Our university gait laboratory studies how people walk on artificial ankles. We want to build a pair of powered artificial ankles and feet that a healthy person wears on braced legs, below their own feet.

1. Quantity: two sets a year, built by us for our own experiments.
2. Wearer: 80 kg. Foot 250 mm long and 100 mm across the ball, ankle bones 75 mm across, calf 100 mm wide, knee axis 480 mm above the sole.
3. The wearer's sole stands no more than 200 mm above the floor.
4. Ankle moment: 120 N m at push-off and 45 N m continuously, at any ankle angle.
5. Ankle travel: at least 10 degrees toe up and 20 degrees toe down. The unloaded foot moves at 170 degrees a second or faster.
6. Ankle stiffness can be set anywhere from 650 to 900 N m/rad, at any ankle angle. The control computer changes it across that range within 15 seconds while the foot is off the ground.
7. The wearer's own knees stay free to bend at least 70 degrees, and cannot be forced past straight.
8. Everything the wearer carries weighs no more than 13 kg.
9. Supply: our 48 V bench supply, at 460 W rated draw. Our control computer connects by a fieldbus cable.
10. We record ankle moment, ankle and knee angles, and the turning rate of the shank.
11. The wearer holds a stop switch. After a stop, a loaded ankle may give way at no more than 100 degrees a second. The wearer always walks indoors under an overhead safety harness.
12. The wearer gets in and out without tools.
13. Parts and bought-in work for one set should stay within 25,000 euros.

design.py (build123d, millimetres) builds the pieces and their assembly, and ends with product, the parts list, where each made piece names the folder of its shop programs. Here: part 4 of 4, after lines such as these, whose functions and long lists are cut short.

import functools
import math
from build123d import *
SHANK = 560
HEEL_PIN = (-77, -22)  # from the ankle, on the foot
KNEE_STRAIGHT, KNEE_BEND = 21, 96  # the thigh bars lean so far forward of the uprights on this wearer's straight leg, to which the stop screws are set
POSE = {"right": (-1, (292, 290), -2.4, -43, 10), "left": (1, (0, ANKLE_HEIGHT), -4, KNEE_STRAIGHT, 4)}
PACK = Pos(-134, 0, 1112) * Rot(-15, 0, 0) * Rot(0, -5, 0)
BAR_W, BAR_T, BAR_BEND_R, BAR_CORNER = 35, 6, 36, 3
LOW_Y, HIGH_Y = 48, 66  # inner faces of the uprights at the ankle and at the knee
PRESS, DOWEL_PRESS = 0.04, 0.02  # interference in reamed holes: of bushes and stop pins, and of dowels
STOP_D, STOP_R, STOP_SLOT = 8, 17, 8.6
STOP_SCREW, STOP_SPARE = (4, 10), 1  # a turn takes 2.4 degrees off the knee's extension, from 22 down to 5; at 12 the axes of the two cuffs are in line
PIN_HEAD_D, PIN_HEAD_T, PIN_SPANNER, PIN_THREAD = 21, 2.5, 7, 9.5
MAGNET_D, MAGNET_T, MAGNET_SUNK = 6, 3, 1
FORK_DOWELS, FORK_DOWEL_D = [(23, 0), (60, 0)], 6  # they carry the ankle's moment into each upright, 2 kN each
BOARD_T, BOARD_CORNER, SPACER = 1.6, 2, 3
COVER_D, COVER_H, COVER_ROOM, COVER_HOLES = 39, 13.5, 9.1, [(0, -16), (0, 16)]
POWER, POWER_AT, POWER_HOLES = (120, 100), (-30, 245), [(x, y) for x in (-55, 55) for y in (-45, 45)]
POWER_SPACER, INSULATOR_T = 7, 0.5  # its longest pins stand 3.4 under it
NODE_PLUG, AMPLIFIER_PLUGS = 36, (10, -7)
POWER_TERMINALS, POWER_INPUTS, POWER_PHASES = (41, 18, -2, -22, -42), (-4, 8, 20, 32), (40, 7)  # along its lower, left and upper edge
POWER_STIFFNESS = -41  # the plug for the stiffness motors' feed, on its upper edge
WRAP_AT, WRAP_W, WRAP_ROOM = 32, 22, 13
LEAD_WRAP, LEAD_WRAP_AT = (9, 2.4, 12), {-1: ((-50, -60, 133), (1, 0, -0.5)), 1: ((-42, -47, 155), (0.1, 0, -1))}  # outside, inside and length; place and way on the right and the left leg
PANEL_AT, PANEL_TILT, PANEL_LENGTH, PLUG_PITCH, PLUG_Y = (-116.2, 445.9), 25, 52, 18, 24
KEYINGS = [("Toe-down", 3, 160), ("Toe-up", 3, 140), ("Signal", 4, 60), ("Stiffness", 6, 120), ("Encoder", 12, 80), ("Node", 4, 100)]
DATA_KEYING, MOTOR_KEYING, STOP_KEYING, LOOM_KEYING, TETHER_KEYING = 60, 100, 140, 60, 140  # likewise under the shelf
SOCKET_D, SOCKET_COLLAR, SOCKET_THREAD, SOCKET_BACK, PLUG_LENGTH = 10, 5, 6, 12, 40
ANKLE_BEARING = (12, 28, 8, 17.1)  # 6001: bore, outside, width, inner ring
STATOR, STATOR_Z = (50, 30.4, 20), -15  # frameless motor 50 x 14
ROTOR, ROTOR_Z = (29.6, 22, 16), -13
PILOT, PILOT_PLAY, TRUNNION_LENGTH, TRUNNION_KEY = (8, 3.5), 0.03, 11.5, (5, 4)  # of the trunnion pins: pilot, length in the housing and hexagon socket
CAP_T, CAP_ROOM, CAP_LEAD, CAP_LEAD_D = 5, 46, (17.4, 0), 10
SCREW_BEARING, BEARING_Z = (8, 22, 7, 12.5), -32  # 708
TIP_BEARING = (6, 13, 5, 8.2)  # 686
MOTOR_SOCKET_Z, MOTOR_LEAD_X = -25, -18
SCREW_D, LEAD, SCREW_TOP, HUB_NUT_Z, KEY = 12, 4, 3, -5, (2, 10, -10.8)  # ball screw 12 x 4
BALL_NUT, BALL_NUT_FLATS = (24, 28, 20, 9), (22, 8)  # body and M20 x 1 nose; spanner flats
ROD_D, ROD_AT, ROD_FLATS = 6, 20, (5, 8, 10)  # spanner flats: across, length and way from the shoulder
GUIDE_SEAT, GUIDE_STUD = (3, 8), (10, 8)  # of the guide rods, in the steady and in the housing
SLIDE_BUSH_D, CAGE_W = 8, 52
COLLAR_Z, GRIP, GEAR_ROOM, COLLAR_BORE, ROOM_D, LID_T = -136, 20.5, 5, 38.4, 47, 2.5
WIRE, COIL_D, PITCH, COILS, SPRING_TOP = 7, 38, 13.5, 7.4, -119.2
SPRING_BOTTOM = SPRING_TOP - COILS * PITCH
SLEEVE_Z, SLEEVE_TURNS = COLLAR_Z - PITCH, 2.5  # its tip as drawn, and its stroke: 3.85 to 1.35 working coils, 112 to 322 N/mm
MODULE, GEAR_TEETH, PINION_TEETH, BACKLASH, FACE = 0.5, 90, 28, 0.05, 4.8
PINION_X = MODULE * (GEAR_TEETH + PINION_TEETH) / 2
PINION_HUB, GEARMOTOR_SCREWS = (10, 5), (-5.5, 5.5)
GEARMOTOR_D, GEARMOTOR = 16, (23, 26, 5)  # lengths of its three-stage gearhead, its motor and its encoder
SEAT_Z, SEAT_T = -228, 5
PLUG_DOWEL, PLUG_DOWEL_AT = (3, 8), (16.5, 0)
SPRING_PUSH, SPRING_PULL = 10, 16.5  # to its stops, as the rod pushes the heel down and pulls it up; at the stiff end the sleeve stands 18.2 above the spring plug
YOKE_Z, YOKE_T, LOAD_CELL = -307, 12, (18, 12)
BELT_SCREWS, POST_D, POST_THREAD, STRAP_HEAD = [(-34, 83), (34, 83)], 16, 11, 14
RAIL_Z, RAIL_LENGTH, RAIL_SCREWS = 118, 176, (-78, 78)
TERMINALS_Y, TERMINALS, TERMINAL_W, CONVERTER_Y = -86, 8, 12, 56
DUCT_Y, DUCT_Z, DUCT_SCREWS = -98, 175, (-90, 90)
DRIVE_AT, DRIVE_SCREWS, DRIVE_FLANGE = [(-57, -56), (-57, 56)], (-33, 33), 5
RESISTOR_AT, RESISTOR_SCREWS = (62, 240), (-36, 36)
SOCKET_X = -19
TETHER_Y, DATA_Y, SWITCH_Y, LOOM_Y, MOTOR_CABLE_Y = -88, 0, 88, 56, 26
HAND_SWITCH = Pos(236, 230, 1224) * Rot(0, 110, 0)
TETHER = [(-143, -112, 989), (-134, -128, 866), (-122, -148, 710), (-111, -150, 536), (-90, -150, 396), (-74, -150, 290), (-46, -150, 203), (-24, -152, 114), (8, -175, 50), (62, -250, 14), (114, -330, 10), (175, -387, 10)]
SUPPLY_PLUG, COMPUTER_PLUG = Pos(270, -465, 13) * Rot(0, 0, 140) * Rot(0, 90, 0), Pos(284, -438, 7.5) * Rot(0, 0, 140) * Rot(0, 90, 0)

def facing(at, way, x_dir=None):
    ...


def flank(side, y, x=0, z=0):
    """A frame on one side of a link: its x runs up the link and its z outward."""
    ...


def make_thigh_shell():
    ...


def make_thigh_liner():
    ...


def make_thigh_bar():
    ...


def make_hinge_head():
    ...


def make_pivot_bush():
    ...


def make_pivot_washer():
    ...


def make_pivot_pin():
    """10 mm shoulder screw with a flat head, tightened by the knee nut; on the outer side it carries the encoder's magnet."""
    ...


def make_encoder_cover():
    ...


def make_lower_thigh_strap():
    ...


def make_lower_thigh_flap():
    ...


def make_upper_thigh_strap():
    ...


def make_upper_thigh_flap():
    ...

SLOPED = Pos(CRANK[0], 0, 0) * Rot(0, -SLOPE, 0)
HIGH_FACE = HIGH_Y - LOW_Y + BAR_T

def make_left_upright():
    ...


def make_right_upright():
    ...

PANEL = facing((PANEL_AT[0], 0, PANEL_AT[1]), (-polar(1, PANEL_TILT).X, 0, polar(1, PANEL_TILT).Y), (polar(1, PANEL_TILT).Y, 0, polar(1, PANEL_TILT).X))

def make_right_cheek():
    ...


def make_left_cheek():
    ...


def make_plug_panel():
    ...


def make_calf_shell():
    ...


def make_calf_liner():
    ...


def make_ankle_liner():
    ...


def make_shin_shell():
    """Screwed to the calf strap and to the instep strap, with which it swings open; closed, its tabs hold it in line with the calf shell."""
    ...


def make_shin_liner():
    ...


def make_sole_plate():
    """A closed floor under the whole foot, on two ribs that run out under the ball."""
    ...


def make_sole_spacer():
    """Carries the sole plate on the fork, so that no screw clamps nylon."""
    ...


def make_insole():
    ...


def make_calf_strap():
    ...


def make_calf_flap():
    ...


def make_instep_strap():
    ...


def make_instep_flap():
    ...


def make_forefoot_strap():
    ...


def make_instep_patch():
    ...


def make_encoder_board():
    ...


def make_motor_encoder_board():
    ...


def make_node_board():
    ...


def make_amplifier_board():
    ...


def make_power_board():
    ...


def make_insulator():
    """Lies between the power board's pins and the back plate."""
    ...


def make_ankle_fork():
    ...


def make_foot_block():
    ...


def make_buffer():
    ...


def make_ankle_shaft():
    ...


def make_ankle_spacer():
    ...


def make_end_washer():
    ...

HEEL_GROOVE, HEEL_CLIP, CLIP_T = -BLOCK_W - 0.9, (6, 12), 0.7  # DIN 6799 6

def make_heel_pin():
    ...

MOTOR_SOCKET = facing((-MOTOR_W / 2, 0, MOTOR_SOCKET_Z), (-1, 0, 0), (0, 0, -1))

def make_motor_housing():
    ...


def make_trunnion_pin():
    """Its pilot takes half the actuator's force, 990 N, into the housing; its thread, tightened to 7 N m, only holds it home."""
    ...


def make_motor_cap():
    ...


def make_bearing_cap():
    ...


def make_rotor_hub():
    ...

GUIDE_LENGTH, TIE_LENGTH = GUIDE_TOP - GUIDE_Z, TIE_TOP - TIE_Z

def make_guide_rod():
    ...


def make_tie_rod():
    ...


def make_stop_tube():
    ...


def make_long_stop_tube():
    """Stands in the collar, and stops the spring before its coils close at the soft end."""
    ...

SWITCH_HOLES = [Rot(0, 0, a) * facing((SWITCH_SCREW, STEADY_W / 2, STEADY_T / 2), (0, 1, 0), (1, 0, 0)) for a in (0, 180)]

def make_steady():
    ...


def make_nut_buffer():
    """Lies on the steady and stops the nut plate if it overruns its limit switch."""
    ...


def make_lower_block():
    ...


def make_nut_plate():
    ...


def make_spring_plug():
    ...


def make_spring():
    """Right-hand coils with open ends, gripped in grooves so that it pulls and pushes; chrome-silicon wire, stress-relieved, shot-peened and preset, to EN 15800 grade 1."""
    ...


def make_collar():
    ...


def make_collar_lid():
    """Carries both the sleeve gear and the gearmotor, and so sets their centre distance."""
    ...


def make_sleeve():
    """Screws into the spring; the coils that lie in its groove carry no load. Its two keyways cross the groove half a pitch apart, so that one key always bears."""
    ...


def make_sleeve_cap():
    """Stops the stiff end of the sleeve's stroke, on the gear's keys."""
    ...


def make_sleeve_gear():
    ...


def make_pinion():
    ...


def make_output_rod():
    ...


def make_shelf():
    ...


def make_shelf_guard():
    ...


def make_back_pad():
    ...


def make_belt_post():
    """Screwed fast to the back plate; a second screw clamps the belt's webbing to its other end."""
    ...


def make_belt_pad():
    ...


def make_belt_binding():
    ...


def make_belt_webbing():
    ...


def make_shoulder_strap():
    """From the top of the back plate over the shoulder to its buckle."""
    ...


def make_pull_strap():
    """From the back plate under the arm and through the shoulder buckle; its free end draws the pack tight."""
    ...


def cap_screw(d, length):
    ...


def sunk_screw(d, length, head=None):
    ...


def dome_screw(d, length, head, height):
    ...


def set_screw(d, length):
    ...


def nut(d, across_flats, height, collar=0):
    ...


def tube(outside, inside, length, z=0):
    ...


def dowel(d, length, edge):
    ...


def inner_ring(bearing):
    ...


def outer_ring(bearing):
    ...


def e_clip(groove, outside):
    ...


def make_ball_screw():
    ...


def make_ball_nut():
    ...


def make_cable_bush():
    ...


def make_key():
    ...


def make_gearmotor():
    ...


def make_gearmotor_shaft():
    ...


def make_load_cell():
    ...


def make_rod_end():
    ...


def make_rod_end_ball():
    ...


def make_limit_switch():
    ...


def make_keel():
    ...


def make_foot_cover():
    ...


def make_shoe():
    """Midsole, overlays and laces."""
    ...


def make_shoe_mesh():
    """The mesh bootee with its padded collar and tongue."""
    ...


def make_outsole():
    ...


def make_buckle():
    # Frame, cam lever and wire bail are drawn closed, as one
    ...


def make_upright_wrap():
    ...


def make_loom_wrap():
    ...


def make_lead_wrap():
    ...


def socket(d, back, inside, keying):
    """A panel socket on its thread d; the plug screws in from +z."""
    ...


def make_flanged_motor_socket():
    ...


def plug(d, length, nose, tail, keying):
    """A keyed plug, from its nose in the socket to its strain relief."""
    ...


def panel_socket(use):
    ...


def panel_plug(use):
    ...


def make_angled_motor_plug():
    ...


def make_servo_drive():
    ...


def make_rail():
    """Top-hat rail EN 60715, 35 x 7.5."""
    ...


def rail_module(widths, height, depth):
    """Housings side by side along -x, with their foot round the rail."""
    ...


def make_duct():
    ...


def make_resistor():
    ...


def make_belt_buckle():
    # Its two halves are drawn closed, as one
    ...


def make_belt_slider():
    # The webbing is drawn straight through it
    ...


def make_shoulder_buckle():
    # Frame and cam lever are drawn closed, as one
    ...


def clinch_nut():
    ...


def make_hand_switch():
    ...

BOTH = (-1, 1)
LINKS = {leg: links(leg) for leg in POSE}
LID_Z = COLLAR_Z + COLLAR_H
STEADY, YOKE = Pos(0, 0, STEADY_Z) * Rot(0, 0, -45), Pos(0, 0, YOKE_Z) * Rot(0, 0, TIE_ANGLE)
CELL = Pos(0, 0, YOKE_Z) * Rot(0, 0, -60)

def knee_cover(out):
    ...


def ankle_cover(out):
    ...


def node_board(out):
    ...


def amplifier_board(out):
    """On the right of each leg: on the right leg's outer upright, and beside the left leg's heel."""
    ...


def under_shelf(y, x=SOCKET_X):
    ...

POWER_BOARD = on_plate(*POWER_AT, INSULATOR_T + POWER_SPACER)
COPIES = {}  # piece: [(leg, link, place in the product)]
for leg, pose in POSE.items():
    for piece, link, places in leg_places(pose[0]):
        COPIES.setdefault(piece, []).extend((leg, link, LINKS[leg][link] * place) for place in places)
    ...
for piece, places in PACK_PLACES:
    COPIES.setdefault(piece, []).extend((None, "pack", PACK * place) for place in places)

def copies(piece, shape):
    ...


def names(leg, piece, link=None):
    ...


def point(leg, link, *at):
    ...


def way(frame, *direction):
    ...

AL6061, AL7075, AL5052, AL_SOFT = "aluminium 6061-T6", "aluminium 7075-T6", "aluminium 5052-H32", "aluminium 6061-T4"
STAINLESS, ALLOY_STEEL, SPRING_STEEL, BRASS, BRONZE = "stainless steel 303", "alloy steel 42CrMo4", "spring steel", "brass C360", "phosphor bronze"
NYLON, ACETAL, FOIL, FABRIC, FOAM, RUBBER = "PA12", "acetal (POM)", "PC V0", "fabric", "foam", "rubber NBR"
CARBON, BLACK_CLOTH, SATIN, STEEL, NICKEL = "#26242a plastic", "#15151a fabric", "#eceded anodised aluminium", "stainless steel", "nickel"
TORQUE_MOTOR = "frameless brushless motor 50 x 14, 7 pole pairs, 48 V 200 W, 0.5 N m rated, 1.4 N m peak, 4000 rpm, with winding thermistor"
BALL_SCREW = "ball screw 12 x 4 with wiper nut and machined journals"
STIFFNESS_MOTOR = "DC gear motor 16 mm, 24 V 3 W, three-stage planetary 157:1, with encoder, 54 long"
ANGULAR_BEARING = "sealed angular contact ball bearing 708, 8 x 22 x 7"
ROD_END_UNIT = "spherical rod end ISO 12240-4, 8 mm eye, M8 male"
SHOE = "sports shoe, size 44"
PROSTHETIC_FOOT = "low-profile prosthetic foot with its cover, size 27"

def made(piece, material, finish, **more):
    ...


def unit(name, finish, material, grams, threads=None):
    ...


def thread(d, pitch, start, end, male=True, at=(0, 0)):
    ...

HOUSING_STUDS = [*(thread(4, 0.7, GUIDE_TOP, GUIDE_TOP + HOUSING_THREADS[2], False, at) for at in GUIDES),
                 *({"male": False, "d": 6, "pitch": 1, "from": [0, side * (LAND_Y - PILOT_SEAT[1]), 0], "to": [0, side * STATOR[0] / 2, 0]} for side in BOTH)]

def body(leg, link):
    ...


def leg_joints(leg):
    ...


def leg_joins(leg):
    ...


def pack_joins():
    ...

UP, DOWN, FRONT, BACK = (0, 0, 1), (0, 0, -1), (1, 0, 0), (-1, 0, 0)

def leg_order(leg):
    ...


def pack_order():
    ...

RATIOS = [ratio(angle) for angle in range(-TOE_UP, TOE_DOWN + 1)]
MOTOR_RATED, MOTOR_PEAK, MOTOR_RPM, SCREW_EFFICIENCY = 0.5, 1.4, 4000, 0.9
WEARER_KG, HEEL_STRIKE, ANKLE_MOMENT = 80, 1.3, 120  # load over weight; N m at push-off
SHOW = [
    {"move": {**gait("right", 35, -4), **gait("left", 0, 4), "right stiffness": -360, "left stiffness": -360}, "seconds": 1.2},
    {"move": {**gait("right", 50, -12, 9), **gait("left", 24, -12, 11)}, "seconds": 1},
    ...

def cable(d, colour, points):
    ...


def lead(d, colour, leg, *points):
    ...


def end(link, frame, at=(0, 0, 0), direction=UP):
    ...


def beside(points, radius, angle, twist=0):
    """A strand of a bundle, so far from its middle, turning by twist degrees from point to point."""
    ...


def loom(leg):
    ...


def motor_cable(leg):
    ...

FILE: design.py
def tether():
    run = Edge.make_spline([Vector(p) for p in [(PACK * under_shelf(TETHER_Y) * Pos(0, 0, 44)).position, *TETHER, (SUPPLY_PLUG * Pos(0, 0, 44)).position]],
                           [Vector(way(PACK, *DOWN)), Vector(way(SUPPLY_PLUG, *DOWN))])
    middle = [(body(None, "pack"), run @ (k / 44), run % (k / 44)) for k in range(45)]
    return [cable(7.5, colour, beside(middle, 4.3, angle, 90)) for colour, angle in (("#d9363a", 0), ("#2f86c8", 180))]


def leg_leads(leg):
    out = POSE[leg][0]
    socket_back = lambda row, side: end("shank", PANEL, (row * PLUG_PITCH, side * PLUG_Y, -SOCKET_BACK), DOWN)
    node, amplifier = (lambda at, direction, frame=frame: end("shank", frame, (*at, BOARD_T + 2), direction) for frame in (node_board(out), amplifier_board(out)))
    on_node = lambda *at: ("shank", (node_board(out) * Pos(at)).position)
    encoder = lambda link, frame, x: end(link, frame, (x, 0, COVER_ROOM - BOARD_T - 1.5), FRONT)
    wrapped = [end("shank", facing(*LEAD_WRAP_AT[out]), (0, 0, half * LEAD_WRAP[2] / 2)) for half in BOTH]
    cell_run = [("cage", (14, -34, YOKE_Z + 4)), ("shank", (-72, -52, 134)), *wrapped, ("shank", (-35, -62, 110)), ("shank", (-32, -62, 76))] if out < 0 else [("cage", (10, -42, YOKE_Z + 2)), ("shank", (-56, -56, 92))]
    signal_run = [("shank", (-44, -47, 150))] if out < 0 else wrapped
    switches = [STEADY * p for p in SWITCH_HOLES]
    switch_runs = [[("motor", (-4, 36, -253)), ("motor", (16, 41, -228))], [("motor", (6, -36, -253)), ("motor", (20, -36, -228))]]
    return [
        lead(1.5, "#b87333", leg, ("motor", (MOTOR_LEAD_X + 2, 0, STATOR_Z), DOWN), end("motor", MOTOR_SOCKET, (0, 0, -SOCKET_THREAD), (0.3, 0, 1))),
        lead(2.5, "grey", leg, socket_back(1, -out), ("shank", (-86, -out * 19, 449)), ("shank", (-89, -out * 6, 437)), ("motor", (CAP_LEAD[0] + 2, 0, 16), (-0.1, 0, -1)), ("motor", (11, 0, 5.8), (-1, 0, -0.1))),
        lead(2, "black", leg, socket_back(0, 1), ("shank", (-91, 26, 424)), ("shank", (-86, 33, 390)), ("shank", (-82, 42, 365)), ("cage", (PINION_X + 8, 44, -76)), ("cage", (PINION_X + 11, 26, -72)),
             end("cage", Pos(PINION_X, 0, LID_Z + LID_T) * Rot(0, 0, 60), (GEARMOTOR_D / 2, 0, sum(GEARMOTOR) - GEARMOTOR[2] / 2), BACK)),
        *(lead(2, "grey", leg, end("motor", at, (-16, 0, 3), BACK), *run, ("motor", (27, side * 39, -150)), ("motor", (31, side * 38, -60)), ("motor", (33, side * 32, -5)), ("shank", (-94, side * 30, 420)),
               end("shank", PANEL, (-PLUG_PITCH, side * PLUG_Y, -SOCKET_BACK))) for at, run, side in zip(switches, switch_runs, (1, -1))),
        lead(3, "black", leg, socket_back(1, out), ("shank", (-76, out * 30, 448)), ("shank", (-54, out * 42, 441)), ("shank", (-36, out * 56, 422)), ("shank", (-32, out * 64, 390)), on_node(NODE_PLUG + 16, -out * 32, 3),
             node((NODE_PLUG, -out * 16), (0, out, 0))),
        lead(2.5, "white", leg, socket_back(0, -1), ("shank", (-88, -27, 420)), ("shank", (-72, -38, 370)), ("shank", (-54, -44, 260)), *signal_run, ("shank", (-36, -53, 88)),
             amplifier((AMPLIFIER_PLUGS[0], 17), (0, -1, 0))),
        lead(2.5, "white", leg, end("cage", CELL, (LOAD_CELL[0] / 2 + 4, 0, -LOAD_CELL[1] / 2), FRONT), *cell_run, amplifier((AMPLIFIER_PLUGS[1], 17), (0, -1, 0))),
        lead(2, "white", leg, encoder("thigh", knee_cover(out), 11), encoder("thigh", knee_cover(out), 26), ("shank", (-6 - 4 * out, out * (114 + 8 * out), 502)), ("shank", (-14, out * 88, 445)), ("shank", (-12, out * 81, 400)), node((66, 0), BACK)),
        lead(2, "white", leg, encoder("shank", ankle_cover(out), 11), encoder("shank", ankle_cover(out), 21), ("shank", (-21, out * 62, 42)), ("shank", (-24, out * 67, 90)), ("shank", (-24, out * 62, 135)), ("shank", (-15, out * 59, 180)),
             end("shank", flank(out, LOW_Y) * SLOPED, (WRAP_AT - 14, -out * 4, WRAP_ROOM - 1.2), FRONT), end("shank", flank(out, LOW_Y) * SLOPED, (WRAP_AT + 6, 0, WRAP_ROOM - 1.2), FRONT), node((-66, 0), FRONT)),
    ]


def u_turn(start, stop):
    """Half a circle that leaves backward and returns."""
    arc = Edge.make_tangent_arc(start, BACK, stop)
    return [(arc @ (k / 4), arc % (k / 4)) for k in range(5)]


def pack_leads():
    wire = lambda d, colour, *points: lead(d, colour, None, *(("pack", *p) if isinstance(p, tuple) and len(p) == 2 else ("pack", p) for p in points))
    terminal = lambda at: ((POWER_BOARD * Pos(*at, BOARD_T + 5)).position, UP)
    signal = lambda k: ((POWER_BOARD * Pos(1 - POWER[0] / 2, POWER_INPUTS[k], BOARD_T + 2.5)).position, (0.3, -1, 0))
    stiffness = (POWER_BOARD * Pos(POWER_STIFFNESS, POWER[1] / 2 - 1, BOARD_T + 2.5)).position
    wires, (inlet, *drives, converter, resistor), row = [], POWER_TERMINALS, 1 - POWER[1] / 2
    for k, colour in enumerate(("#d9363a", "#2f86c8")):
        pole = 5 * k - 2.5
        wires.append(wire(4, colour, ((SOCKET_X + 1.6 * pole, TETHER_Y, 9), UP), ((-13 + 1.6 * pole, DUCT_Y, 62), UP), ((-13 + 1.6 * pole, DUCT_Y, 122), UP), ((-30 + pole, DUCT_Y + 3 + pole, 162), (0, 0.5, 1)), terminal((inlet - pole, row))))
        for (_, y), x in zip(DRIVE_AT, drives):
            side = math.copysign(1, y)
            wires.append(wire(3, colour, ((-84, y + side * 12 + pole, 40), BACK), (-108 - pole, y + side * 12 + pole, 62), (-112 - pole, y * 0.8 + pole, 130), (-92 - pole, y * 0.2 - 30 + pole, 180), (-40, POWER_AT[0] - x + pole, 177), terminal((x - pole, row))))
        wires.append(wire(2.5, colour, ((-92, CONVERTER_Y + 16, RAIL_Z + 9 - 12 * k), BACK), (-108 - 5 * k, 68, 146), (-88, 45, 181 + 4 * k), (-40, -8 + pole, 180), terminal((converter - pole, row))))
        wires.append(wire(2.5, colour, ((-92, CONVERTER_Y + 16, RAIL_Z - 15 - 12 * k), BACK), (-122, 40, 100 - 12 * k), (-120, -40, 106 - 8 * k), ((-86, TERMINALS_Y + 22, RAIL_Z + 9 - 12 * k), FRONT)))
        wires.append(wire(2.5, "white", ((-12, RESISTOR_AT[0] + 2 * pole, RESISTOR_AT[1] - 30), DOWN), ((-24, RESISTOR_AT[0] - 4 + 2 * pole, 190), (-0.4, -0.6, -1)), ((-22 - pole, 34, 176), (0.4, -1, 0)), terminal((resistor - pole, row))))
    for side, (_, y), x in zip(BOTH, DRIVE_AT, POWER_PHASES):
        top = (POWER_BOARD * Pos(x, POWER[1] / 2 - 1, BOARD_T + 4)).position
        wires += [
            wire(5, "black", ((-84, y - side * 8, 44), BACK), (-118, y - side * 8, 72), (-120, y * 0.7, 170), ((-66, top.Y, 290), (0.3, 0, 1)), ((-38, top.Y, 322), FRONT), (top, DOWN)),
            wire(3, "grey", ((-84, y + side * 4, 44), BACK), (-112, y + side * 4, 76), (-112, y * 0.6 + 10, 170), (-58, 42 + 2 * side, 250), (-32, 46 + 2 * side, 275), signal(3)),
            wire(5, "black", ((SOCKET_X, side * MOTOR_CABLE_Y, 3.5), UP), ((-43, side * 14, 30), BACK), *u_turn((-101, side * 5, 32), (-101, y - side * 14, 40)), ((-84, y - side * 14, 40), FRONT)),
            wire(5, "grey", ((SOCKET_X, side * LOOM_Y, 9), UP), ((SOCKET_X, side * LOOM_Y, 33), UP), ((-47, side * 50, 60), BACK), *u_turn((-96, side * 42, 58), (-96, side * 24, RAIL_Z - 27)), ((-86, side * 24, RAIL_Z - 27), FRONT)),
            wire(3, "#b9c0cc", ((SOCKET_X, side * (LOOM_Y + 5), 9), UP), ((SOCKET_X, side * (LOOM_Y + 12), 36), UP), ((-43, y + side * 19, 60), BACK), *u_turn((-90, y + side * 19, 62), (-90, y + side * 19, 42)),
                 ((-84, y + side * 19, 42), FRONT)),  # the motor encoder's cores, to the drive's feedback port
            wire(3, "#3f9a5a", ((-84, y - side * 3, 40), BACK), (-102, y - side * 6, 58), (-104, side * 40, 88), ((-86, side * 36, RAIL_Z - 15), FRONT)),
        ]
    return wires + [
        wire(2.5, "#2f86c8", *u_turn((-92, CONVERTER_Y + 16, RAIL_Z - 3), (-92, CONVERTER_Y + 16, RAIL_Z - 27))),  # joins the converter's two minus poles
        wire(4, "#3f9a5a", ((SOCKET_X, DATA_Y, 7), UP), (-40, 0, 50), (-95, -20, 56), (-112, -52, 72), ((-86, TERMINALS_Y + 22, RAIL_Z - 27), FRONT)),
        wire(3, "black", ((SOCKET_X, SWITCH_Y, 7), UP), (-16, 97, 70), (-16, 97, 170), (-36, 80, 200), (-36, 48, 230), signal(0)),
        wire(3, "grey", ((-86, 0, RAIL_Z + 9), BACK), (-102, 6, 150), (-84, 22, 196), (-32, 46, 246), signal(1)),
        wire(2, "white", ((-12, RESISTOR_AT[0], RESISTOR_AT[1] + 30), UP), ((-14, RESISTOR_AT[0] - 10, 282), (0, -1, 0)), ((-14, 41, 273), (0, -0.3, -1)), signal(2)),
        wire(2.5, "#d9363a", ((-86, 12, RAIL_Z + 9), BACK), (-104, 18, 150), (-88, 32, 200), (-50, 50, 258), (-30, 52, 280), signal(3)),
        wire(3, "#d9363a", ((-86, -12, RAIL_Z + 9), BACK), (-106, -8, 152), (-92, 8, 220), ((-60, stiffness.Y, 292), (0.4, 0, 1)), ((-32, stiffness.Y, 316), FRONT), (stiffness, DOWN)),
        lead(3, "black", None, end("pack", under_shelf(SWITCH_Y), (0, 0, 36)), ("world", (-135, 110, 1010)), ("world", (-60, 200, 1060)), ("world", (120, 232, 1160)), end("world", HAND_SWITCH, (0, 0, -18), UP)),
        lead(5, "#9a9da3", None, end("pack", under_shelf(DATA_Y), (0, 0, 36)), *(("world", (x + 11, y + 14, max(z, 4))) for x, y, z in TETHER[1:]), end("world", COMPUTER_PLUG, (0, 0, 36), DOWN)),
    ]


# Supply. The tether brings 48 V, 20 A peak, from a bench supply to the power board and its 25 A fuse.
#   48 V drives: power board -> DC stop relay (20 A, 200 V), which closes once the bus is precharged -> 15 A fuse -> servo drive (10 A rated, 20 A peak) -> black motor cable
#     -> ankle motor (5 A rated, held to 14 A peak) and its winding thermistor, each leg.
#   48 V braking: the power board's chopper (on at 56 V, off at 53.5; 12 A) -> 7.5 A fuse -> braking resistor.
#   5 V from each servo drive's feedback port: light grey cable -> loom socket -> loom (11 cores) -> motor encoder board, which sends back A, B and index as RS-422 pairs, and buffered U, V and W for commutation.
#   24 V, 2.5 A: power board -> 2 A fuse -> converter -> fieldbus coupler and terminals, ahead of the stop relay. They feed the logic of both drives through the green bus cables, and the other five cables of each loom:
#     stiffness motor (0.3 A from a DC motor terminal, whose feed comes through the power board's third relay) and its encoder; two limit switches (digital inputs);
#     amplifier board (4-pole plug) with the load cell (5-pole plug with the screen; 5 V, analogue input); node board (5 V, CAN), which reads its gyroscope and the knee and ankle encoders (3.3 V). Each board on a loom has a fuse and a clamp.
#   0 V: a blue link across the converter is the one bond of the 24 V minus to the 48 V minus. Through it the safe-torque-off line and the brake checks return from the power board.
#   Stop: the hand switch, the watchdog output of the terminals and the resistor's thermostat lie in one loop behind a 0.1 A fuse. When it opens, the stop relay breaks the 48 V, a second relay takes the 24 V off both drives'
#     safe-torque-off inputs (grey cables), and a third takes it off the stiffness motors (red cable to the board's upper edge). About 1 ms after safe torque off, a transistor puts 1 ohm across each ankle motor's
#     rectified phases (black cables to that edge), with or without a supply: under 120 N m an ankle then sinks to its stop at about 80 degrees a second.
#     The watchdog closes again only after the drives have reported a dead bus, the motor terminals a dead feed and both brakes that they conduct. There is no holding brake and no fan; the wearer walks under an overhead harness.
# A lead of several cores is drawn as one cable, and the plug on a board as its end
CABLES = [*tether(), *pack_leads(), *(c for leg in POSE for c in (*loom(leg), motor_cable(leg), *leg_leads(leg)))]


if __name__ == "__main__":
    assembly = Compound(children=[
        *copies("Thigh shell", make_thigh_shell()),  # Thigh shell
        *copies("Thigh liner", make_thigh_liner()),  # Thigh liner
        *copies("Thigh bar", make_thigh_bar()),  # Thigh bar
        *copies("Lower thigh strap", make_lower_thigh_strap()),  # Lower thigh strap
        *copies("Lower thigh flap", make_lower_thigh_flap()),  # Lower thigh flap
        *copies("Upper thigh strap", make_upper_thigh_strap()),  # Upper thigh strap
        *copies("Upper thigh flap", make_upper_thigh_flap()),  # Upper thigh flap
        *copies("Hinge head", make_hinge_head()),  # Hinge head
        *copies("Pivot bush", make_pivot_bush()),  # Pivot bush
        *copies("Pivot washer", make_pivot_washer()),  # Pivot washer
        *copies("Pivot pin", make_pivot_pin()),  # Pivot pin
        *copies("Encoder cover", make_encoder_cover()),  # Encoder cover
        *copies("Encoder board", make_encoder_board()),  # Encoder board
        *copies("Motor encoder board", make_motor_encoder_board()),  # Motor encoder board
        *copies("Right upright", make_right_upright()),  # Right upright
        *copies("Left upright", make_left_upright()),  # Left upright
        *copies("Calf shell", make_calf_shell()),  # Calf shell
        *copies("Calf liner", make_calf_liner()),  # Calf liner
        *copies("Ankle liner", make_ankle_liner()),  # Ankle liner
        *copies("Shin shell", make_shin_shell()),  # Shin shell
        *copies("Shin liner", make_shin_liner()),  # Shin liner
        *copies("Sole plate", make_sole_plate()),  # Sole plate
        *copies("Sole spacer", make_sole_spacer()),  # Sole spacer
        *copies("Insole", make_insole()),  # Insole
        *copies("Calf strap", make_calf_strap()),  # Calf strap
        *copies("Calf flap", make_calf_flap()),  # Calf flap
        *copies("Instep strap", make_instep_strap()),  # Instep strap
        *copies("Instep flap", make_instep_flap()),  # Instep flap
        *copies("Instep patch", make_instep_patch()),  # Instep patch
        *copies("Forefoot strap", make_forefoot_strap()),  # Forefoot strap
        *copies("Right cheek", make_right_cheek()),  # Right cheek
        *copies("Left cheek", make_left_cheek()),  # Left cheek
        *copies("Plug panel", make_plug_panel()),  # Plug panel
        *copies("Node board", make_node_board()),  # Node board
        *copies("Amplifier board", make_amplifier_board()),  # Amplifier board
        *copies("Ankle fork", make_ankle_fork()),  # Ankle fork
        *copies("Foot block", make_foot_block()),  # Foot block
        *copies("Buffer", make_buffer()),  # Buffer
        *copies("Ankle shaft", make_ankle_shaft()),  # Ankle shaft
        *copies("Ankle spacer", make_ankle_spacer()),  # Ankle spacer
        *copies("End washer", make_end_washer()),  # End washer
        *copies("Heel pin", make_heel_pin()),  # Heel pin
        *copies("Motor housing", make_motor_housing()),  # Motor housing
        *copies("Trunnion pin", make_trunnion_pin()),  # Trunnion pin
        *copies("Motor cap", make_motor_cap()),  # Motor cap
        *copies("Bearing cap", make_bearing_cap()),  # Bearing cap
        *copies("Rotor hub", make_rotor_hub()),  # Rotor hub
        *copies("Guide rod", make_guide_rod()),  # Guide rod
        *copies("Tie rod", make_tie_rod()),  # Tie rod
        *copies("Steady", make_steady()),  # Steady
        *copies("Nut buffer", make_nut_buffer()),  # Nut buffer
        *copies("Stop tube", make_stop_tube()),  # Stop tube
        *copies("Long stop tube", make_long_stop_tube()),  # Long stop tube
        *copies("Nut plate", make_nut_plate()),  # Nut plate
        *copies("Spring plug", make_spring_plug()),  # Spring plug
        *copies("Spring", make_spring()),  # Spring
        *copies("Collar", make_collar()),  # Collar
        *copies("Collar lid", make_collar_lid()),  # Collar lid
        *copies("Sleeve", make_sleeve()),  # Sleeve
        *copies("Sleeve cap", make_sleeve_cap()),  # Sleeve cap
        *copies("Sleeve gear", make_sleeve_gear()),  # Sleeve gear
        *copies("Pinion", make_pinion()),  # Pinion
        *copies("Lower block", make_lower_block()),  # Lower block
        *copies("Output rod", make_output_rod()),  # Output rod
        *copies("Shelf", make_shelf()),  # Shelf
        *copies("Shelf guard", make_shelf_guard()),  # Shelf guard
        *copies("Back pad", make_back_pad()),  # Back pad
        *copies("Belt post", make_belt_post()),  # Belt post
        *copies("Belt pad", make_belt_pad()),  # Belt pad
        *copies("Belt webbing", make_belt_webbing()),  # Belt webbing
        *copies("Belt binding", make_belt_binding()),  # Belt binding
        *copies("Shoulder strap", make_shoulder_strap()),  # Shoulder strap
        *copies("Pull strap", make_pull_strap()),  # Pull strap
        *copies("Power board", make_power_board()),  # Power board
        *copies("Insulator", make_insulator()),  # Insulator
        *copies("Thigh insert", tube(5, 4, 6, -6)),  # Thigh insert
        *copies("Calf insert", tube(5, 4, 6, -6)),  # Calf insert
        *copies("Shin insert", tube(4, 3, 4, -4)),  # Shin insert
        *copies("Shin screw", dome_screw(3, 6, 5.7, 1.65)),  # Shin screw
        *copies("Thigh shell screw", sunk_screw(4, 12)),  # Thigh shell screw
        *copies("Hinge screw", sunk_screw(4, 12)),  # Hinge screw
        *copies("Ankle shell screw", sunk_screw(4, 12)),  # Ankle shell screw
        *copies("Calf shell screw", sunk_screw(4, 16)),  # Calf shell screw
        *copies("Upright screw", sunk_screw(5, 12)),  # Upright screw
        *copies("Sole screw", sunk_screw(5, 40)),  # Sole screw
        *copies("End screw", sunk_screw(6, 16)),  # End screw
        *copies("Keel bolt", sunk_screw(8, 25)),  # Keel bolt
        *copies("Motor cap screw", sunk_screw(3, 10)),  # Motor cap screw
        *copies("Bearing cap screw", sunk_screw(3, 10)),  # Bearing cap screw
        *copies("Gearmotor screw", sunk_screw(2, 5)),  # Gearmotor screw
        *copies("Cover screw", cap_screw(2.5, 16)),  # Cover screw
        *copies("Switch screw", cap_screw(2.5, 10)),  # Switch screw
        *copies("Panel screw", dome_screw(3, 12, 5.7, 1.65)),  # Panel screw
        *copies("Board screw", dome_screw(3, 10, 5.7, 1.65)),  # Board screw
        *copies("Power board screw", dome_screw(3, 12, 5.7, 1.65)),  # Power board screw
        *copies("Rail screw", dome_screw(3, 4, 5.7, 1.65)),  # Rail screw
        *copies("Duct screw", dome_screw(3, 5, 5.7, 1.65)),  # Duct screw
        *copies("Resistor screw", dome_screw(3, 6, 5.7, 1.65)),  # Resistor screw
        *copies("Guard screw", dome_screw(4, 20, 7.6, 2.2)),  # Guard screw
        *copies("Drive screw", dome_screw(4, 8, 7.6, 2.2)),  # Drive screw
        *copies("Post screw", dome_screw(5, 12, 9.5, 2.75)),  # Post screw
        *copies("Socket screw", dome_screw(2.5, 6, 4.7, 1.4)),  # Socket screw
        *copies("Encoder screw", cap_screw(2, 4)),  # Encoder screw
        *copies("Encoder insert", tube(3, 2, 3, -3)),  # Encoder insert
        *copies("Spring screw", set_screw(3, 4)),  # Spring screw
        *copies("Pinion screw", set_screw(2.5, 4)),  # Pinion screw
        *copies("Stop screw", set_screw(*STOP_SCREW)),  # Stop screw
        *copies("Rod nut", nut(4, 7, 3.2, 1.8)),  # Rod nut
        *copies("Guard nut", nut(4, 7, 3.2, 1.8)),  # Guard nut
        *copies("Hub nut", nut(8, 13, 6.8)),  # Hub nut
        *copies("Knee nut", nut(6, 10, 3)),  # Knee nut
        *copies("Jam nut", nut(8, 13, 4)),  # Jam nut
        *copies("Shoulder nut", clinch_nut()),  # Shoulder nut
        *copies("Stop pin", dowel(STOP_D, 12, 0.8)),  # Stop pin
        *copies("Fork dowel", dowel(FORK_DOWEL_D, BAR_T + ANKLE_BEARING[2], 0.6)),  # Fork dowel
        *copies("Cheek dowel", dowel(FORK_DOWEL_D, 2 * BAR_T, 0.6)),  # Cheek dowel
        *copies("Plug dowel", dowel(*PLUG_DOWEL, 0.3)),  # Plug dowel
        *copies("Switch magnet", dowel(MAGNET_D, MAGNET_T, 0.2)),  # Switch magnet
        *copies("Magnet", dowel(MAGNET_D, MAGNET_T, 0.2)),  # Magnet
        *copies("Heel clip", e_clip(*HEEL_CLIP)),  # Heel clip
        *copies("Ankle bearing inner", inner_ring(ANKLE_BEARING)),  # Ankle bearing inner
        *copies("Ankle bearing outer", outer_ring(ANKLE_BEARING)),  # Ankle bearing outer
        *copies("Tip bearing inner", inner_ring(TIP_BEARING)),  # Tip bearing inner
        *copies("Tip bearing outer", outer_ring(TIP_BEARING)),  # Tip bearing outer
        *copies("Screw bearing inner", inner_ring(SCREW_BEARING)),  # Screw bearing inner
        *copies("Screw bearing outer", outer_ring(SCREW_BEARING)),  # Screw bearing outer
        *copies("Strap screw", dome_screw(4, 8, STRAP_HEAD, 2.6)),  # Strap screw
        *copies("Belt screw", dome_screw(5, 10, STRAP_HEAD, 2.6)),  # Belt screw
        *copies("Shoulder screw", dome_screw(4, 8, STRAP_HEAD, 2.6)),  # Shoulder screw
        *copies("Buckle screw", sunk_screw(4, 8)),  # Buckle screw
        *copies("Large socket nut", nut(20, 24, 3)),  # Large socket nut
        *copies("Small socket nut", nut(12, 15, 3)),  # Small socket nut
        *copies("Board spacer", tube(6, 3.2, SPACER)),  # Board spacer
        *copies("Power board spacer", tube(6, 3.2, POWER_SPACER)),  # Power board spacer
        *copies("Short slide bush", tube(SLIDE_BUSH_D + PRESS, ROD_D + 0.06, SEAT_T - 1, 0.5)),  # Short slide bush
        *copies("Long slide bush", tube(SLIDE_BUSH_D + PRESS, ROD_D + 0.06, 12)),  # Long slide bush
        *copies("Cable bush", make_cable_bush()),  # Cable bush
        *copies("Key", make_key()),  # Key
        *copies("Stator", tube(STATOR[0] - 0.04, *STATOR[1:])),  # Stator
        *copies("Rotor", tube(*ROTOR)),  # Rotor
        *copies("Ball screw", make_ball_screw()),  # Ball screw
        *copies("Ball nut", make_ball_nut()),  # Ball nut
        *copies("Gearmotor", make_gearmotor()),  # Gearmotor

        *copies("Gearmotor shaft", make_gearmotor_shaft()),  # Gearmotor shaft
        *copies("Load cell", make_load_cell()),  # Load cell
        *copies("Rod end", make_rod_end()),  # Rod end
        *copies("Rod end ball", make_rod_end_ball()),  # Rod end ball
        *copies("Limit switch", make_limit_switch()),  # Limit switch
        *copies("Keel", make_keel()),  # Keel
        *copies("Foot cover", make_foot_cover()),  # Foot cover
        *copies("Shoe", make_shoe()),  # Shoe
        *copies("Shoe mesh", make_shoe_mesh()),  # Shoe mesh
        *copies("Outsole", make_outsole()),  # Outsole
        *copies("Buckle", make_buckle()),  # Buckle
        *copies("Upright wrap", make_upright_wrap()),  # Upright wrap
        *copies("Lead wrap", make_lead_wrap()),  # Lead wrap
        *copies("Signal socket", panel_socket("Signal")),  # Signal socket
        *copies("Signal plug", panel_plug("Signal")),  # Signal plug
        *copies("Encoder socket", panel_socket("Encoder")),  # Encoder socket
        *copies("Encoder plug", panel_plug("Encoder")),  # Encoder plug
        *copies("Node socket", panel_socket("Node")),  # Node socket
        *copies("Node plug", panel_plug("Node")),  # Node plug
        *copies("Stiffness socket", panel_socket("Stiffness")),  # Stiffness socket
        *copies("Stiffness plug", panel_plug("Stiffness")),  # Stiffness plug
        *copies("Toe-up socket", panel_socket("Toe-up")),  # Toe-up socket
        *copies("Toe-up plug", panel_plug("Toe-up")),  # Toe-up plug
        *copies("Toe-down socket", panel_socket("Toe-down")),  # Toe-down socket
        *copies("Toe-down plug", panel_plug("Toe-down")),  # Toe-down plug
        *copies("Motor socket", socket(12, 7, 10, MOTOR_KEYING)),  # Motor socket
        *copies("Flanged motor socket", make_flanged_motor_socket()),  # Flanged motor socket
        *copies("Motor plug", plug(15, 24, 10, 9, MOTOR_KEYING)),  # Motor plug
        *copies("Angled motor plug", make_angled_motor_plug()),  # Angled motor plug
        *copies("Data socket", socket(12, 10, 10, DATA_KEYING)),  # Data socket
        *copies("Data plug", plug(15, 36, 10, 7, DATA_KEYING)),  # Data plug
        *copies("Stop socket", socket(12, 10, 10, STOP_KEYING)),  # Stop socket
        *copies("Stop plug", plug(15, 36, 10, 7, STOP_KEYING)),  # Stop plug
        *copies("Loom socket", socket(20, 12, 16, LOOM_KEYING)),  # Loom socket
        *copies("Loom plug", plug(24, 48, 16, 19, LOOM_KEYING)),  # Loom plug
        *copies("Tether socket", socket(20, 12, 16, TETHER_KEYING)),  # Tether socket
        *copies("Tether plug", plug(26, 44, 16, 20, TETHER_KEYING)),  # Tether plug
        *copies("Supply plug", plug(26, 44, 16, 20, TETHER_KEYING)),  # Supply plug
        *copies("Computer plug", plug(15, 36, 10, 7, DATA_KEYING)),  # Computer plug
        *copies("Servo drive", make_servo_drive()),  # Servo drive
        *copies("Rail", make_rail()),  # Rail
        *copies("Bus terminals", rail_module([44] + [TERMINAL_W] * TERMINALS, 100, 86)),  # Bus terminals
        *copies("Converter", rail_module([32], 90, 92)),  # Converter
        *copies("Wiring duct", make_duct()),  # Wiring duct
        *copies("Braking resistor", make_resistor()),  # Braking resistor
        *copies("Belt buckle", make_belt_buckle()),  # Belt buckle
        *copies("Belt slider", make_belt_slider()),  # Belt slider
        *copies("Shoulder buckle", make_shoulder_buckle()),  # Shoulder buckle
        *copies("Loom wrap", make_loom_wrap()),  # Loom wrap
        *copies("Hand switch", make_hand_switch()),  # Hand switch
    ])

    product = {
        "name": "Powered ankle-knee ortho-prosthesis",
        "yearly": 2,
        "pieces": {
            **made("Thigh shell", NYLON, CARBON),
            **made("Thigh liner", FABRIC, BLACK_CLOTH),
            **made("Thigh bar", AL6061, SATIN),
            **made("Lower thigh strap", FABRIC, BLACK_CLOTH),
            **made("Lower thigh flap", FABRIC, BLACK_CLOTH),
            **made("Upper thigh strap", FABRIC, BLACK_CLOTH),
            **made("Upper thigh flap", FABRIC, BLACK_CLOTH),
            **made("Hinge head", AL7075, SATIN),
            **made("Pivot bush", BRONZE, "bronze"),
            **made("Pivot washer", ACETAL, "grey plastic"),
            **made("Pivot pin", ALLOY_STEEL, NICKEL, threads=[thread(6, 1, 0, -PIN_THREAD)]),
            **made("Encoder cover", NYLON, "white plastic"),
            **made("Encoder board", "FR4", "green"),
            **made("Motor encoder board", "FR4", "green"),
            **made("Right upright", AL7075, SATIN, threads=[thread(6, 1, HIGH_FACE, HIGH_FACE - BAR_T, False, (SHANK, 0))]),
            **made("Left upright", AL7075, SATIN, threads=[thread(6, 1, HIGH_FACE, HIGH_FACE - BAR_T, False, (SHANK, 0))]),
            **made("Calf shell", NYLON, CARBON),
            **made("Calf liner", FABRIC, BLACK_CLOTH),
            **made("Ankle liner", FABRIC, BLACK_CLOTH),
            **made("Shin shell", NYLON, CARBON),
            **made("Shin liner", FABRIC, BLACK_CLOTH),
            **made("Sole plate", AL7075, SATIN),
            **made("Sole spacer", AL7075, "aluminium"),
            **made("Insole", FOAM, "black foam"),
            **made("Calf strap", FABRIC, BLACK_CLOTH),
            **made("Calf flap", FABRIC, BLACK_CLOTH),
            **made("Instep strap", FABRIC, BLACK_CLOTH),
            **made("Instep flap", FABRIC, BLACK_CLOTH),
            **made("Instep patch", FABRIC, BLACK_CLOTH),
            **made("Forefoot strap", FABRIC, BLACK_CLOTH),
            **made("Right cheek", AL7075, SATIN),
            **made("Left cheek", AL7075, SATIN),
            **made("Plug panel", AL6061, SATIN),
            **made("Node board", "FR4", "green"),
            **made("Amplifier board", "FR4", "green"),
            **made("Ankle fork", AL7075, SATIN),
            **made("Foot block", AL7075, SATIN),
            **made("Buffer", RUBBER, "black rubber"),
            **made("Ankle shaft", ALLOY_STEEL, NICKEL),
            **made("Ankle spacer", AL7075, "aluminium"),
            **made("End washer", STAINLESS, STEEL),
            **made("Heel pin", ALLOY_STEEL, NICKEL),
            **made("Motor housing", AL7075, "aluminium", threads=HOUSING_STUDS),
            **made("Trunnion pin", ALLOY_STEEL, NICKEL, threads=[thread(6, 1, -PILOT[1], -TRUNNION_LENGTH)]),
            **made("Motor cap", AL6061, "aluminium"),
            **made("Bearing cap", BRASS, "brass"),
            **made("Rotor hub", AL7075, "aluminium"),
            **made("Guide rod", ALLOY_STEEL, NICKEL, threads=[thread(4, 0.7, 0, -GUIDE_STUD[0]), thread(4, 0.7, GUIDE_LENGTH, GUIDE_LENGTH + GUIDE_STUD[1])]),
            **made("Tie rod", ALLOY_STEEL, NICKEL),
            **made("Steady", BRASS, "brass"),
            **made("Nut buffer", RUBBER, "black rubber"),
            **made("Stop tube", ACETAL, "white plastic"),
            **made("Long stop tube", ACETAL, "white plastic"),
            **made("Nut plate", AL7075, "aluminium"),
            **made("Spring plug", AL7075, "dark grey anodised aluminium"),
            **made("Spring", SPRING_STEEL, "blackened steel"),
            **made("Collar", AL7075, "aluminium"),
            **made("Collar lid", AL6061, "aluminium"),
            **made("Sleeve", AL7075, "dark grey anodised aluminium"),
            **made("Sleeve cap", AL7075, "aluminium"),
            **made("Sleeve gear", BRASS, "brass"),
            **made("Pinion", STAINLESS, STEEL),
            **made("Lower block", AL7075, "aluminium"),
            **made("Output rod", STAINLESS, STEEL),
            **made("Shelf", AL5052, "aluminium"),
            **made("Shelf guard", AL_SOFT, "black paint"),
            **made("Back pad", FOAM, "black foam"),
            **made("Belt post", AL6061, "aluminium"),
            **made("Belt pad", FABRIC, "#3b4aa8 fabric"),
            **made("Belt webbing", FABRIC, BLACK_CLOTH),
            **made("Belt binding", FABRIC, BLACK_CLOTH),
            **made("Shoulder strap", FABRIC, BLACK_CLOTH),
            **made("Pull strap", FABRIC, BLACK_CLOTH),
            **made("Power board", "FR4", "green"),
            **made("Insulator", FOIL, "clear"),
            "Thigh insert": {"bought": "INSERT M4x6"},
            "Calf insert": {"bought": "INSERT M4x6"},
            "Shin insert": {"bought": "INSERT M3x4"},
            "Shin screw": {"bought": "ISO7380 M3x6", "finish": STEEL},
            "Thigh shell screw": {"bought": "ISO10642 M4x12", "finish": STEEL},
            "Hinge screw": {"bought": "ISO10642 M4x12", "finish": STEEL},
            "Ankle shell screw": {"bought": "ISO10642 M4x12", "finish": STEEL},
            "Calf shell screw": {"bought": "ISO10642 M4x16", "finish": STEEL},
            "Upright screw": {"bought": "ISO10642 M5x12", "finish": STEEL},
            "Sole screw": {"bought": "ISO10642 M5x40", "finish": STEEL},
            "End screw": {"bought": "ISO10642 M6x16", "finish": STEEL},
            "Keel bolt": {"bought": "ISO10642 M8x25", "finish": STEEL},
            "Motor cap screw": {"bought": "ISO10642 M3x10", "finish": STEEL},
            "Bearing cap screw": {"bought": "ISO10642 M3x10", "finish": STEEL},
            "Gearmotor screw": {"bought": "ISO10642 M2x5", "finish": STEEL},
            "Cover screw": {"bought": "ISO4762 M2.5x16", "finish": STEEL},
            "Switch screw": {"bought": "ISO4762 M2.5x10", "finish": STEEL},
            "Panel screw": {"bought": "ISO7380 M3x12", "finish": STEEL},
            "Board screw": {"bought": "ISO7380 M3x10", "finish": STEEL},
            "Power board screw": {"bought": "ISO7380 M3x12", "finish": STEEL},
            "Rail screw": {"bought": "ISO7380 M3x4", "finish": STEEL},
            "Duct screw": {"bought": "ISO7380 M3x5", "finish": STEEL},
            "Resistor screw": {"bought": "ISO7380 M3x6", "finish": STEEL},
            "Guard screw": {"bought": "ISO7380 M4x20", "finish": STEEL},
            "Drive screw": {"bought": "ISO7380 M4x8", "finish": STEEL},
            "Post screw": {"bought": "ISO7380 M5x12", "finish": STEEL},
            "Socket screw": {"bought": "ISO7380 M2.5x6", "finish": STEEL},
            "Encoder screw": {"bought": "ISO4762 M2x4", "finish": STEEL},
            "Encoder insert": {"bought": "INSERT M2x3"},
            "Spring screw": {"bought": "ISO4026 M3x4"},
            "Pinion screw": {"bought": "ISO4026 M2.5x4"},
            "Stop screw": {"bought": "ISO4026 M4x10"},
            "Rod nut": {"bought": "ISO10511 M4"},
            "Guard nut": {"bought": "ISO10511 M4"},
            "Hub nut": {"bought": "ISO4032 M8x1"},
            "Knee nut": {"bought": "ISO4035 M6"},
            "Jam nut": {"bought": "ISO4035 M8"},
            "Shoulder nut": {"bought": "CLINCH M4"},
            "Stop pin": {"bought": "ISO2338 8x12"},
            "Fork dowel": {"bought": "ISO2338 6x14"},
            "Cheek dowel": {"bought": "ISO2338 6x12"},
            "Plug dowel": {"bought": "ISO2338 3x8"},
            "Switch magnet": {"bought": "MAGNET 6x3"},
            "Magnet": unit("encoder magnet 6 x 3, magnetised across", NICKEL, "steel", 0.6),
            "Heel clip": {"bought": "DIN6799 6"},
            "Ankle bearing inner": {"bought": "BEARING 6001"},
            "Ankle bearing outer": {"bought": "BEARING 6001"},
            "Tip bearing inner": {"bought": "BEARING 686"},
            "Tip bearing outer": {"bought": "BEARING 686"},
            "Screw bearing inner": unit(ANGULAR_BEARING, STEEL, "steel", 4),
            "Screw bearing outer": unit(ANGULAR_BEARING, STEEL, "steel", 8),
            "Strap screw": unit("truss head strap screw M4x8, head 14", "chrome", "steel", 3, [thread(4, 0.7, 0, -8)]),
            "Belt screw": unit("truss head strap screw M5x10, head 14", "chrome", "steel", 3.5, [thread(5, 0.8, 0, -10)]),
            "Shoulder screw": unit("truss head strap screw M4x8, head 14", "chrome", "steel", 3, [thread(4, 0.7, 0, -8)]),
            "Buckle screw": {"bought": "ISO10642 M4x8", "finish": STEEL},
            "Large socket nut": unit("panel lock nut M20x1", "chrome", "brass", 4.5, [thread(20, 1, 0, 3, False)]),
            "Small socket nut": unit("panel lock nut M12x1", "chrome", "brass", 2, [thread(12, 1, 0, 3, False)]),
            "Board spacer": unit("nylon spacer 6 x 3.2 x 3", "white plastic", "PA6", 0.1),
            "Power board spacer": unit("nylon spacer 6 x 3.2 x 7", "white plastic", "PA6", 0.2),
            "Short slide bush": unit("steel-backed PTFE plain bush 6 x 8 x 4", "bronze", "steel", 0.6),
            "Long slide bush": unit("steel-backed PTFE plain bush 6 x 8 x 12", "bronze", "steel", 1.9),
            "Cable bush": unit("split snap-in grommet bush for a 10 mm hole", "black plastic", "PA6", 0.2),
            "Key": unit("parallel key DIN 6885 2x2x10", STEEL, "steel", 0.3),
            "Stator": unit(TORQUE_MOTOR, "copper", "steel", 105),
            "Rotor": unit(TORQUE_MOTOR, STEEL, "steel", 30),
            "Ball screw": unit(BALL_SCREW, STEEL, "steel", 185, [thread(8, 1, HUB_NUT_Z - 1, SCREW_TOP)]),
            "Ball nut": unit(BALL_SCREW, STEEL, "steel", 80, [thread(BALL_NUT[2], 1, 0, SEAT_T + 2)]),
            "Gearmotor": unit(STIFFNESS_MOTOR, "black paint", "steel", 50, [thread(2, 0.4, 0, 4, False, (0, y)) for y in GEARMOTOR_SCREWS]),
            "Gearmotor shaft": unit(STIFFNESS_MOTOR, STEEL, "steel", 1.1),
            "Load cell": unit("in-line load cell 2.5 kN, 350 ohm bridge, M8 studs", STEEL, "stainless steel", 28, [thread(8, 1.25, 0, 11), thread(8, 1.25, -LOAD_CELL[1], -LOAD_CELL[1] - 11)]),
            "Rod end": unit(ROD_END_UNIT, STEEL, "steel", 26, [thread(8, 1.25, 17, 42)]),
            "Rod end ball": unit(ROD_END_UNIT, STEEL, "steel", 9),
            "Limit switch": unit("Hall-effect limit switch 24 V, 6 x 6 x 19, tripping 7 mm from a 6 x 3 magnet", "black plastic", "PBT", 3),
            "Keel": unit(PROSTHETIC_FOOT, CARBON, "carbon laminate", 170),
            "Foot cover": unit(PROSTHETIC_FOOT, "#e0b898 foam", "foam", 160),
            "Shoe": unit(SHOE, "white fabric", "fabric", 190),
            "Shoe mesh": unit(SHOE, BLACK_CLOTH, "fabric", 60),
            "Outsole": unit(SHOE, "black rubber", "rubber", 70),
            "Buckle": unit("cam buckle clip that clamps 25 mm webbing", "chrome", "steel", 18),
            "Upright wrap": unit("adhesive cloth tape 22 mm, four turns", BLACK_CLOTH, "fabric", 2),
            "Lead wrap": unit("adhesive cloth tape 12 mm, wound round a lead", "white fabric", "fabric", 0.5),
            **{f"{use} socket": unit(f"keyed socket M8, {poles} poles, keys {keying} degrees apart, panel thread M10x1", "chrome", "brass", 5, [thread(SOCKET_D, 1, 0, -SOCKET_THREAD), thread(8, 1, SOCKET_COLLAR, 0.8, False)])
               for use, poles, keying in KEYINGS},
            **{f"{use} plug": unit(f"keyed screw-locking plug M8, {poles} poles, keys {keying} degrees apart, 1 A", "chrome", "brass", 12, [thread(8, 1, SOCKET_COLLAR, 1)]) for use, poles, keying in KEYINGS},
            "Motor socket": unit("keyed motor socket, 4 poles 20 A and 2 signal poles, panel thread M12x1", "chrome", "brass", 5, [thread(12, 1, 0, -SOCKET_THREAD), thread(10, 1, SOCKET_COLLAR, 0.8, False)]),
            "Flanged motor socket": unit("keyed motor socket with a two-hole flange, 4 poles 20 A and 2 signal poles", "chrome", "brass", 8, [thread(10, 1, SOCKET_COLLAR, 0.8, False)]),
            "Motor plug": unit("keyed screw-locking motor plug, 4 poles 20 A and 2 signal poles", "black plastic", "PA6", 10, [thread(10, 1, SOCKET_COLLAR, 1)]),
            "Angled motor plug": unit("keyed screw-locking motor plug, angled, 4 poles 20 A and 2 signal poles", "black plastic", "PA6", 11, [thread(10, 1, SOCKET_COLLAR, 1)]),
            "Data socket": unit(f"keyed signal socket, 4 poles, keys {DATA_KEYING} degrees apart, panel thread M12x1", "chrome", "brass", 6, [thread(12, 1, 0, -SOCKET_THREAD), thread(10, 1, SOCKET_COLLAR, 0.8, False)]),
            "Data plug": unit(f"keyed screw-locking signal plug, 4 poles, keys {DATA_KEYING} degrees apart", "black plastic", "PA6", 12, [thread(10, 1, SOCKET_COLLAR, 1)]),
            "Stop socket": unit(f"keyed signal socket, 2 poles, keys {STOP_KEYING} degrees apart, panel thread M12x1", "chrome", "brass", 6, [thread(12, 1, 0, -SOCKET_THREAD), thread(10, 1, SOCKET_COLLAR, 0.8, False)]),
            "Stop plug": unit(f"keyed screw-locking signal plug, 2 poles, keys {STOP_KEYING} degrees apart", "black plastic", "PA6", 12, [thread(10, 1, SOCKET_COLLAR, 1)]),
            "Loom socket": unit("keyed circular socket, 32 poles, panel thread M20x1", "chrome", "brass", 20, [thread(20, 1, 0, -SOCKET_THREAD), thread(16, 1, SOCKET_COLLAR, 0.8, False)]),
            "Loom plug": unit("keyed screw-locking circular plug, 32 poles, 2 A", "dark grey plastic", "PA6", 35, [thread(16, 1, SOCKET_COLLAR, 1)]),
            "Tether socket": unit("keyed power socket, 2 poles, 48 V 40 A, panel thread M20x1", "white plastic", "PA6", 12, [thread(20, 1, 0, -SOCKET_THREAD), thread(16, 1, SOCKET_COLLAR, 0.8, False)]),
            "Tether plug": unit("keyed screw-locking power plug, 2 poles, 48 V 40 A", "white plastic", "PA6", 30, [thread(16, 1, SOCKET_COLLAR, 1)]),
            "Supply plug": unit("keyed plug for the 48 V bench supply, 2 poles, 40 A", "white plastic", "PA6", 30),
            "Computer plug": unit("keyed fieldbus plug for the control computer", "black plastic", "PA6", 12),
            "Servo drive": unit("servo drive 48 V, 10 A rated, 20 A peak, short-circuit-proof, with 24 V logic supply, safe torque off, and a 5 V feedback port for RS-422 encoder and commutation signals",
                                "#8a8d90 paint", "aluminium", 170, [thread(4, 0.7, 0, DRIVE_FLANGE, False, (0, y)) for y in DRIVE_SCREWS]),
            "Rail": unit("top-hat rail EN 60715 35 x 7.5, 176 long", "zinc steel", "steel", 58),
            "Bus terminals": unit("fieldbus coupler 24 V with 5 V supply, CAN, analogue, digital, relay and two DC motor terminals, these two behind a feed terminal of their own", "#d9d9d4 plastic", "PC", 580),
            "Converter": unit("DC converter 48 V to 24 V 60 W, rail mounting", "#d9d9d4 plastic", "PC", 190),
            "Wiring duct": unit("slotted wiring duct 15 x 22, 230 long", "white plastic", "PVC", 20),
            "Braking resistor": unit("braking resistor 4.7 ohm 50 W with a 70 C thermostat", "aluminium", "aluminium", 60),
            "Belt buckle": unit("side-release clip buckle with a ladder bar, that clamps 32 mm webbing", "black plastic", "acetal (POM)", 22),
            "Belt slider": unit("three-bar slider clip that clamps 32 mm webbing", "black plastic", "acetal (POM)", 4),
            "Shoulder buckle": unit("cam buckle clip that clamps 40 mm webbing", "black plastic", "acetal (POM)", 9),
            "Loom wrap": unit("hook-and-loop cable wrap 30 mm", BLACK_CLOTH, "fabric", 3),
            "Hand switch": unit("hand-held latching stop button, normally closed, 48 V 1 A", "black plastic", "ABS", 15),
        },
        "bodies": {body(None, "pack"): ["Shelf-1"], **{body(leg, link): [name for piece in COPIES for name in names(leg, piece, link)] for leg in POSE for link in LINKS[leg] if link not in ("pack", "thigh")}},
        "joins": [*leg_joins("right"), *leg_joins("left"), *pack_joins()],
        "joints": [*leg_joints("right"), *leg_joints("left")],
        "loops": [{"between": [f"{leg} cage", f"{leg} foot"], "at": point(leg, "foot", HEEL_PIN[0], 0, HEEL_PIN[1]), "axis": [0, 1, 0]} for leg in POSE],
        "stops": [stop for leg in POSE for stop in (
            *({"joint": f"{leg} knee", "at": POSE[leg][3] - KNEE_STRAIGHT + bend, "between": [names(leg, "Stop pin")[0], names(leg, stop)[0]]} for bend, stop in ((0, "Stop screw"), (KNEE_BEND, "Right upright"))),
            {"joint": f"{leg} spring", "at": SPRING_PUSH, "between": [names(leg, "Stop tube")[0], names(leg, "Nut plate")[0]]},
            {"joint": f"{leg} spring", "at": -SPRING_PULL, "between": [names(leg, "Long stop tube")[0], names(leg, "Nut plate")[0]]},
            {"joint": f"{leg} stiffness", "at": 0, "between": [*names(leg, "Sleeve"), *names(leg, "Sleeve gear")]},
            {"joint": f"{leg} stiffness", "at": -360 * SLEEVE_TURNS, "between": [*names(leg, "Sleeve cap"), *names(leg, "Sleeve gear")]})],
        "couples": [couple for leg in POSE for couple in (
            {"follows": f"{leg} rotor", "drive": f"{leg} screw slide", "ratio": -360 / LEAD, "between": [*names(leg, "Ball screw"), *names(leg, "Ball nut")], "unit": True},
            {"follows": f"{leg} sleeve gear", "drive": f"{leg} stiffness", "ratio": 1, "between": [*names(leg, "Sleeve gear"), *names(leg, "Sleeve")]},
            {"follows": f"{leg} pinion", "drive": f"{leg} sleeve gear", "ratio": -GEAR_TEETH / PINION_TEETH, "between": [*names(leg, "Pinion"), *names(leg, "Sleeve gear")]})],
        "springs": [{"copy": names(leg, "Spring")[0], "from": [f"{leg} nut", point(leg, "nut", 0, 0, SPRING_BOTTOM)], "to": [f"{leg} cage", point(leg, "cage", 0, 0, SPRING_TOP)]} for leg in POSE],
        "drives": [drive for leg in POSE for drive in (  # the ankle's torques hold at its shortest lever, its speed at its longest
            {"joint": f"{leg} ankle", "by": [*names(leg, "Stator"), *names(leg, "Rotor")], "rated": int(MOTOR_RATED * SCREW_EFFICIENCY * min(RATIOS)), "peak": int(MOTOR_PEAK * SCREW_EFFICIENCY * min(RATIOS)),
             "speed": int(MOTOR_RPM * 6 / max(RATIOS)), "brake": False},
            {"joint": f"{leg} stiffness", "by": [*names(leg, "Gearmotor"), *names(leg, "Gearmotor shaft")], "rated": 0.7, "peak": 1.1, "speed": 90, "brake": False})],
        "cables": CABLES,
        "order": [*pack_order(), *leg_order("left"), *leg_order("right"), *({"put": [name], "in_place": "wound"} for leg in POSE for name in names(leg, "Loom wrap") + names(leg, "Lead wrap"))],
        "show": SHOW,
        "balances": True,
        "stands": False,
        "mounted": ["Belt pad-1", "Thigh shell-1", "Thigh shell-2", "Hand switch-1"],
        "carries": [{"on": names("left", "Insole"), "newtons": round(HEEL_STRIKE * WEARER_KG * 9.81)}],
        # The dowel holes are reamed through both pieces while their screws clamp them, and the upright's are then eased to a slip fit; the pieces are marked and stay a set
        "tolerances": {"together": [[piece, f"{hand} upright"] for hand in ("Right", "Left") for piece in (f"{hand} cheek", "Ankle fork")]},
        "spec": {"grams": 13000, "volts": 48, "watts": 460, "loads": [{"joint": "left ankle", "newton_metres": ANKLE_MOMENT}]},
    }
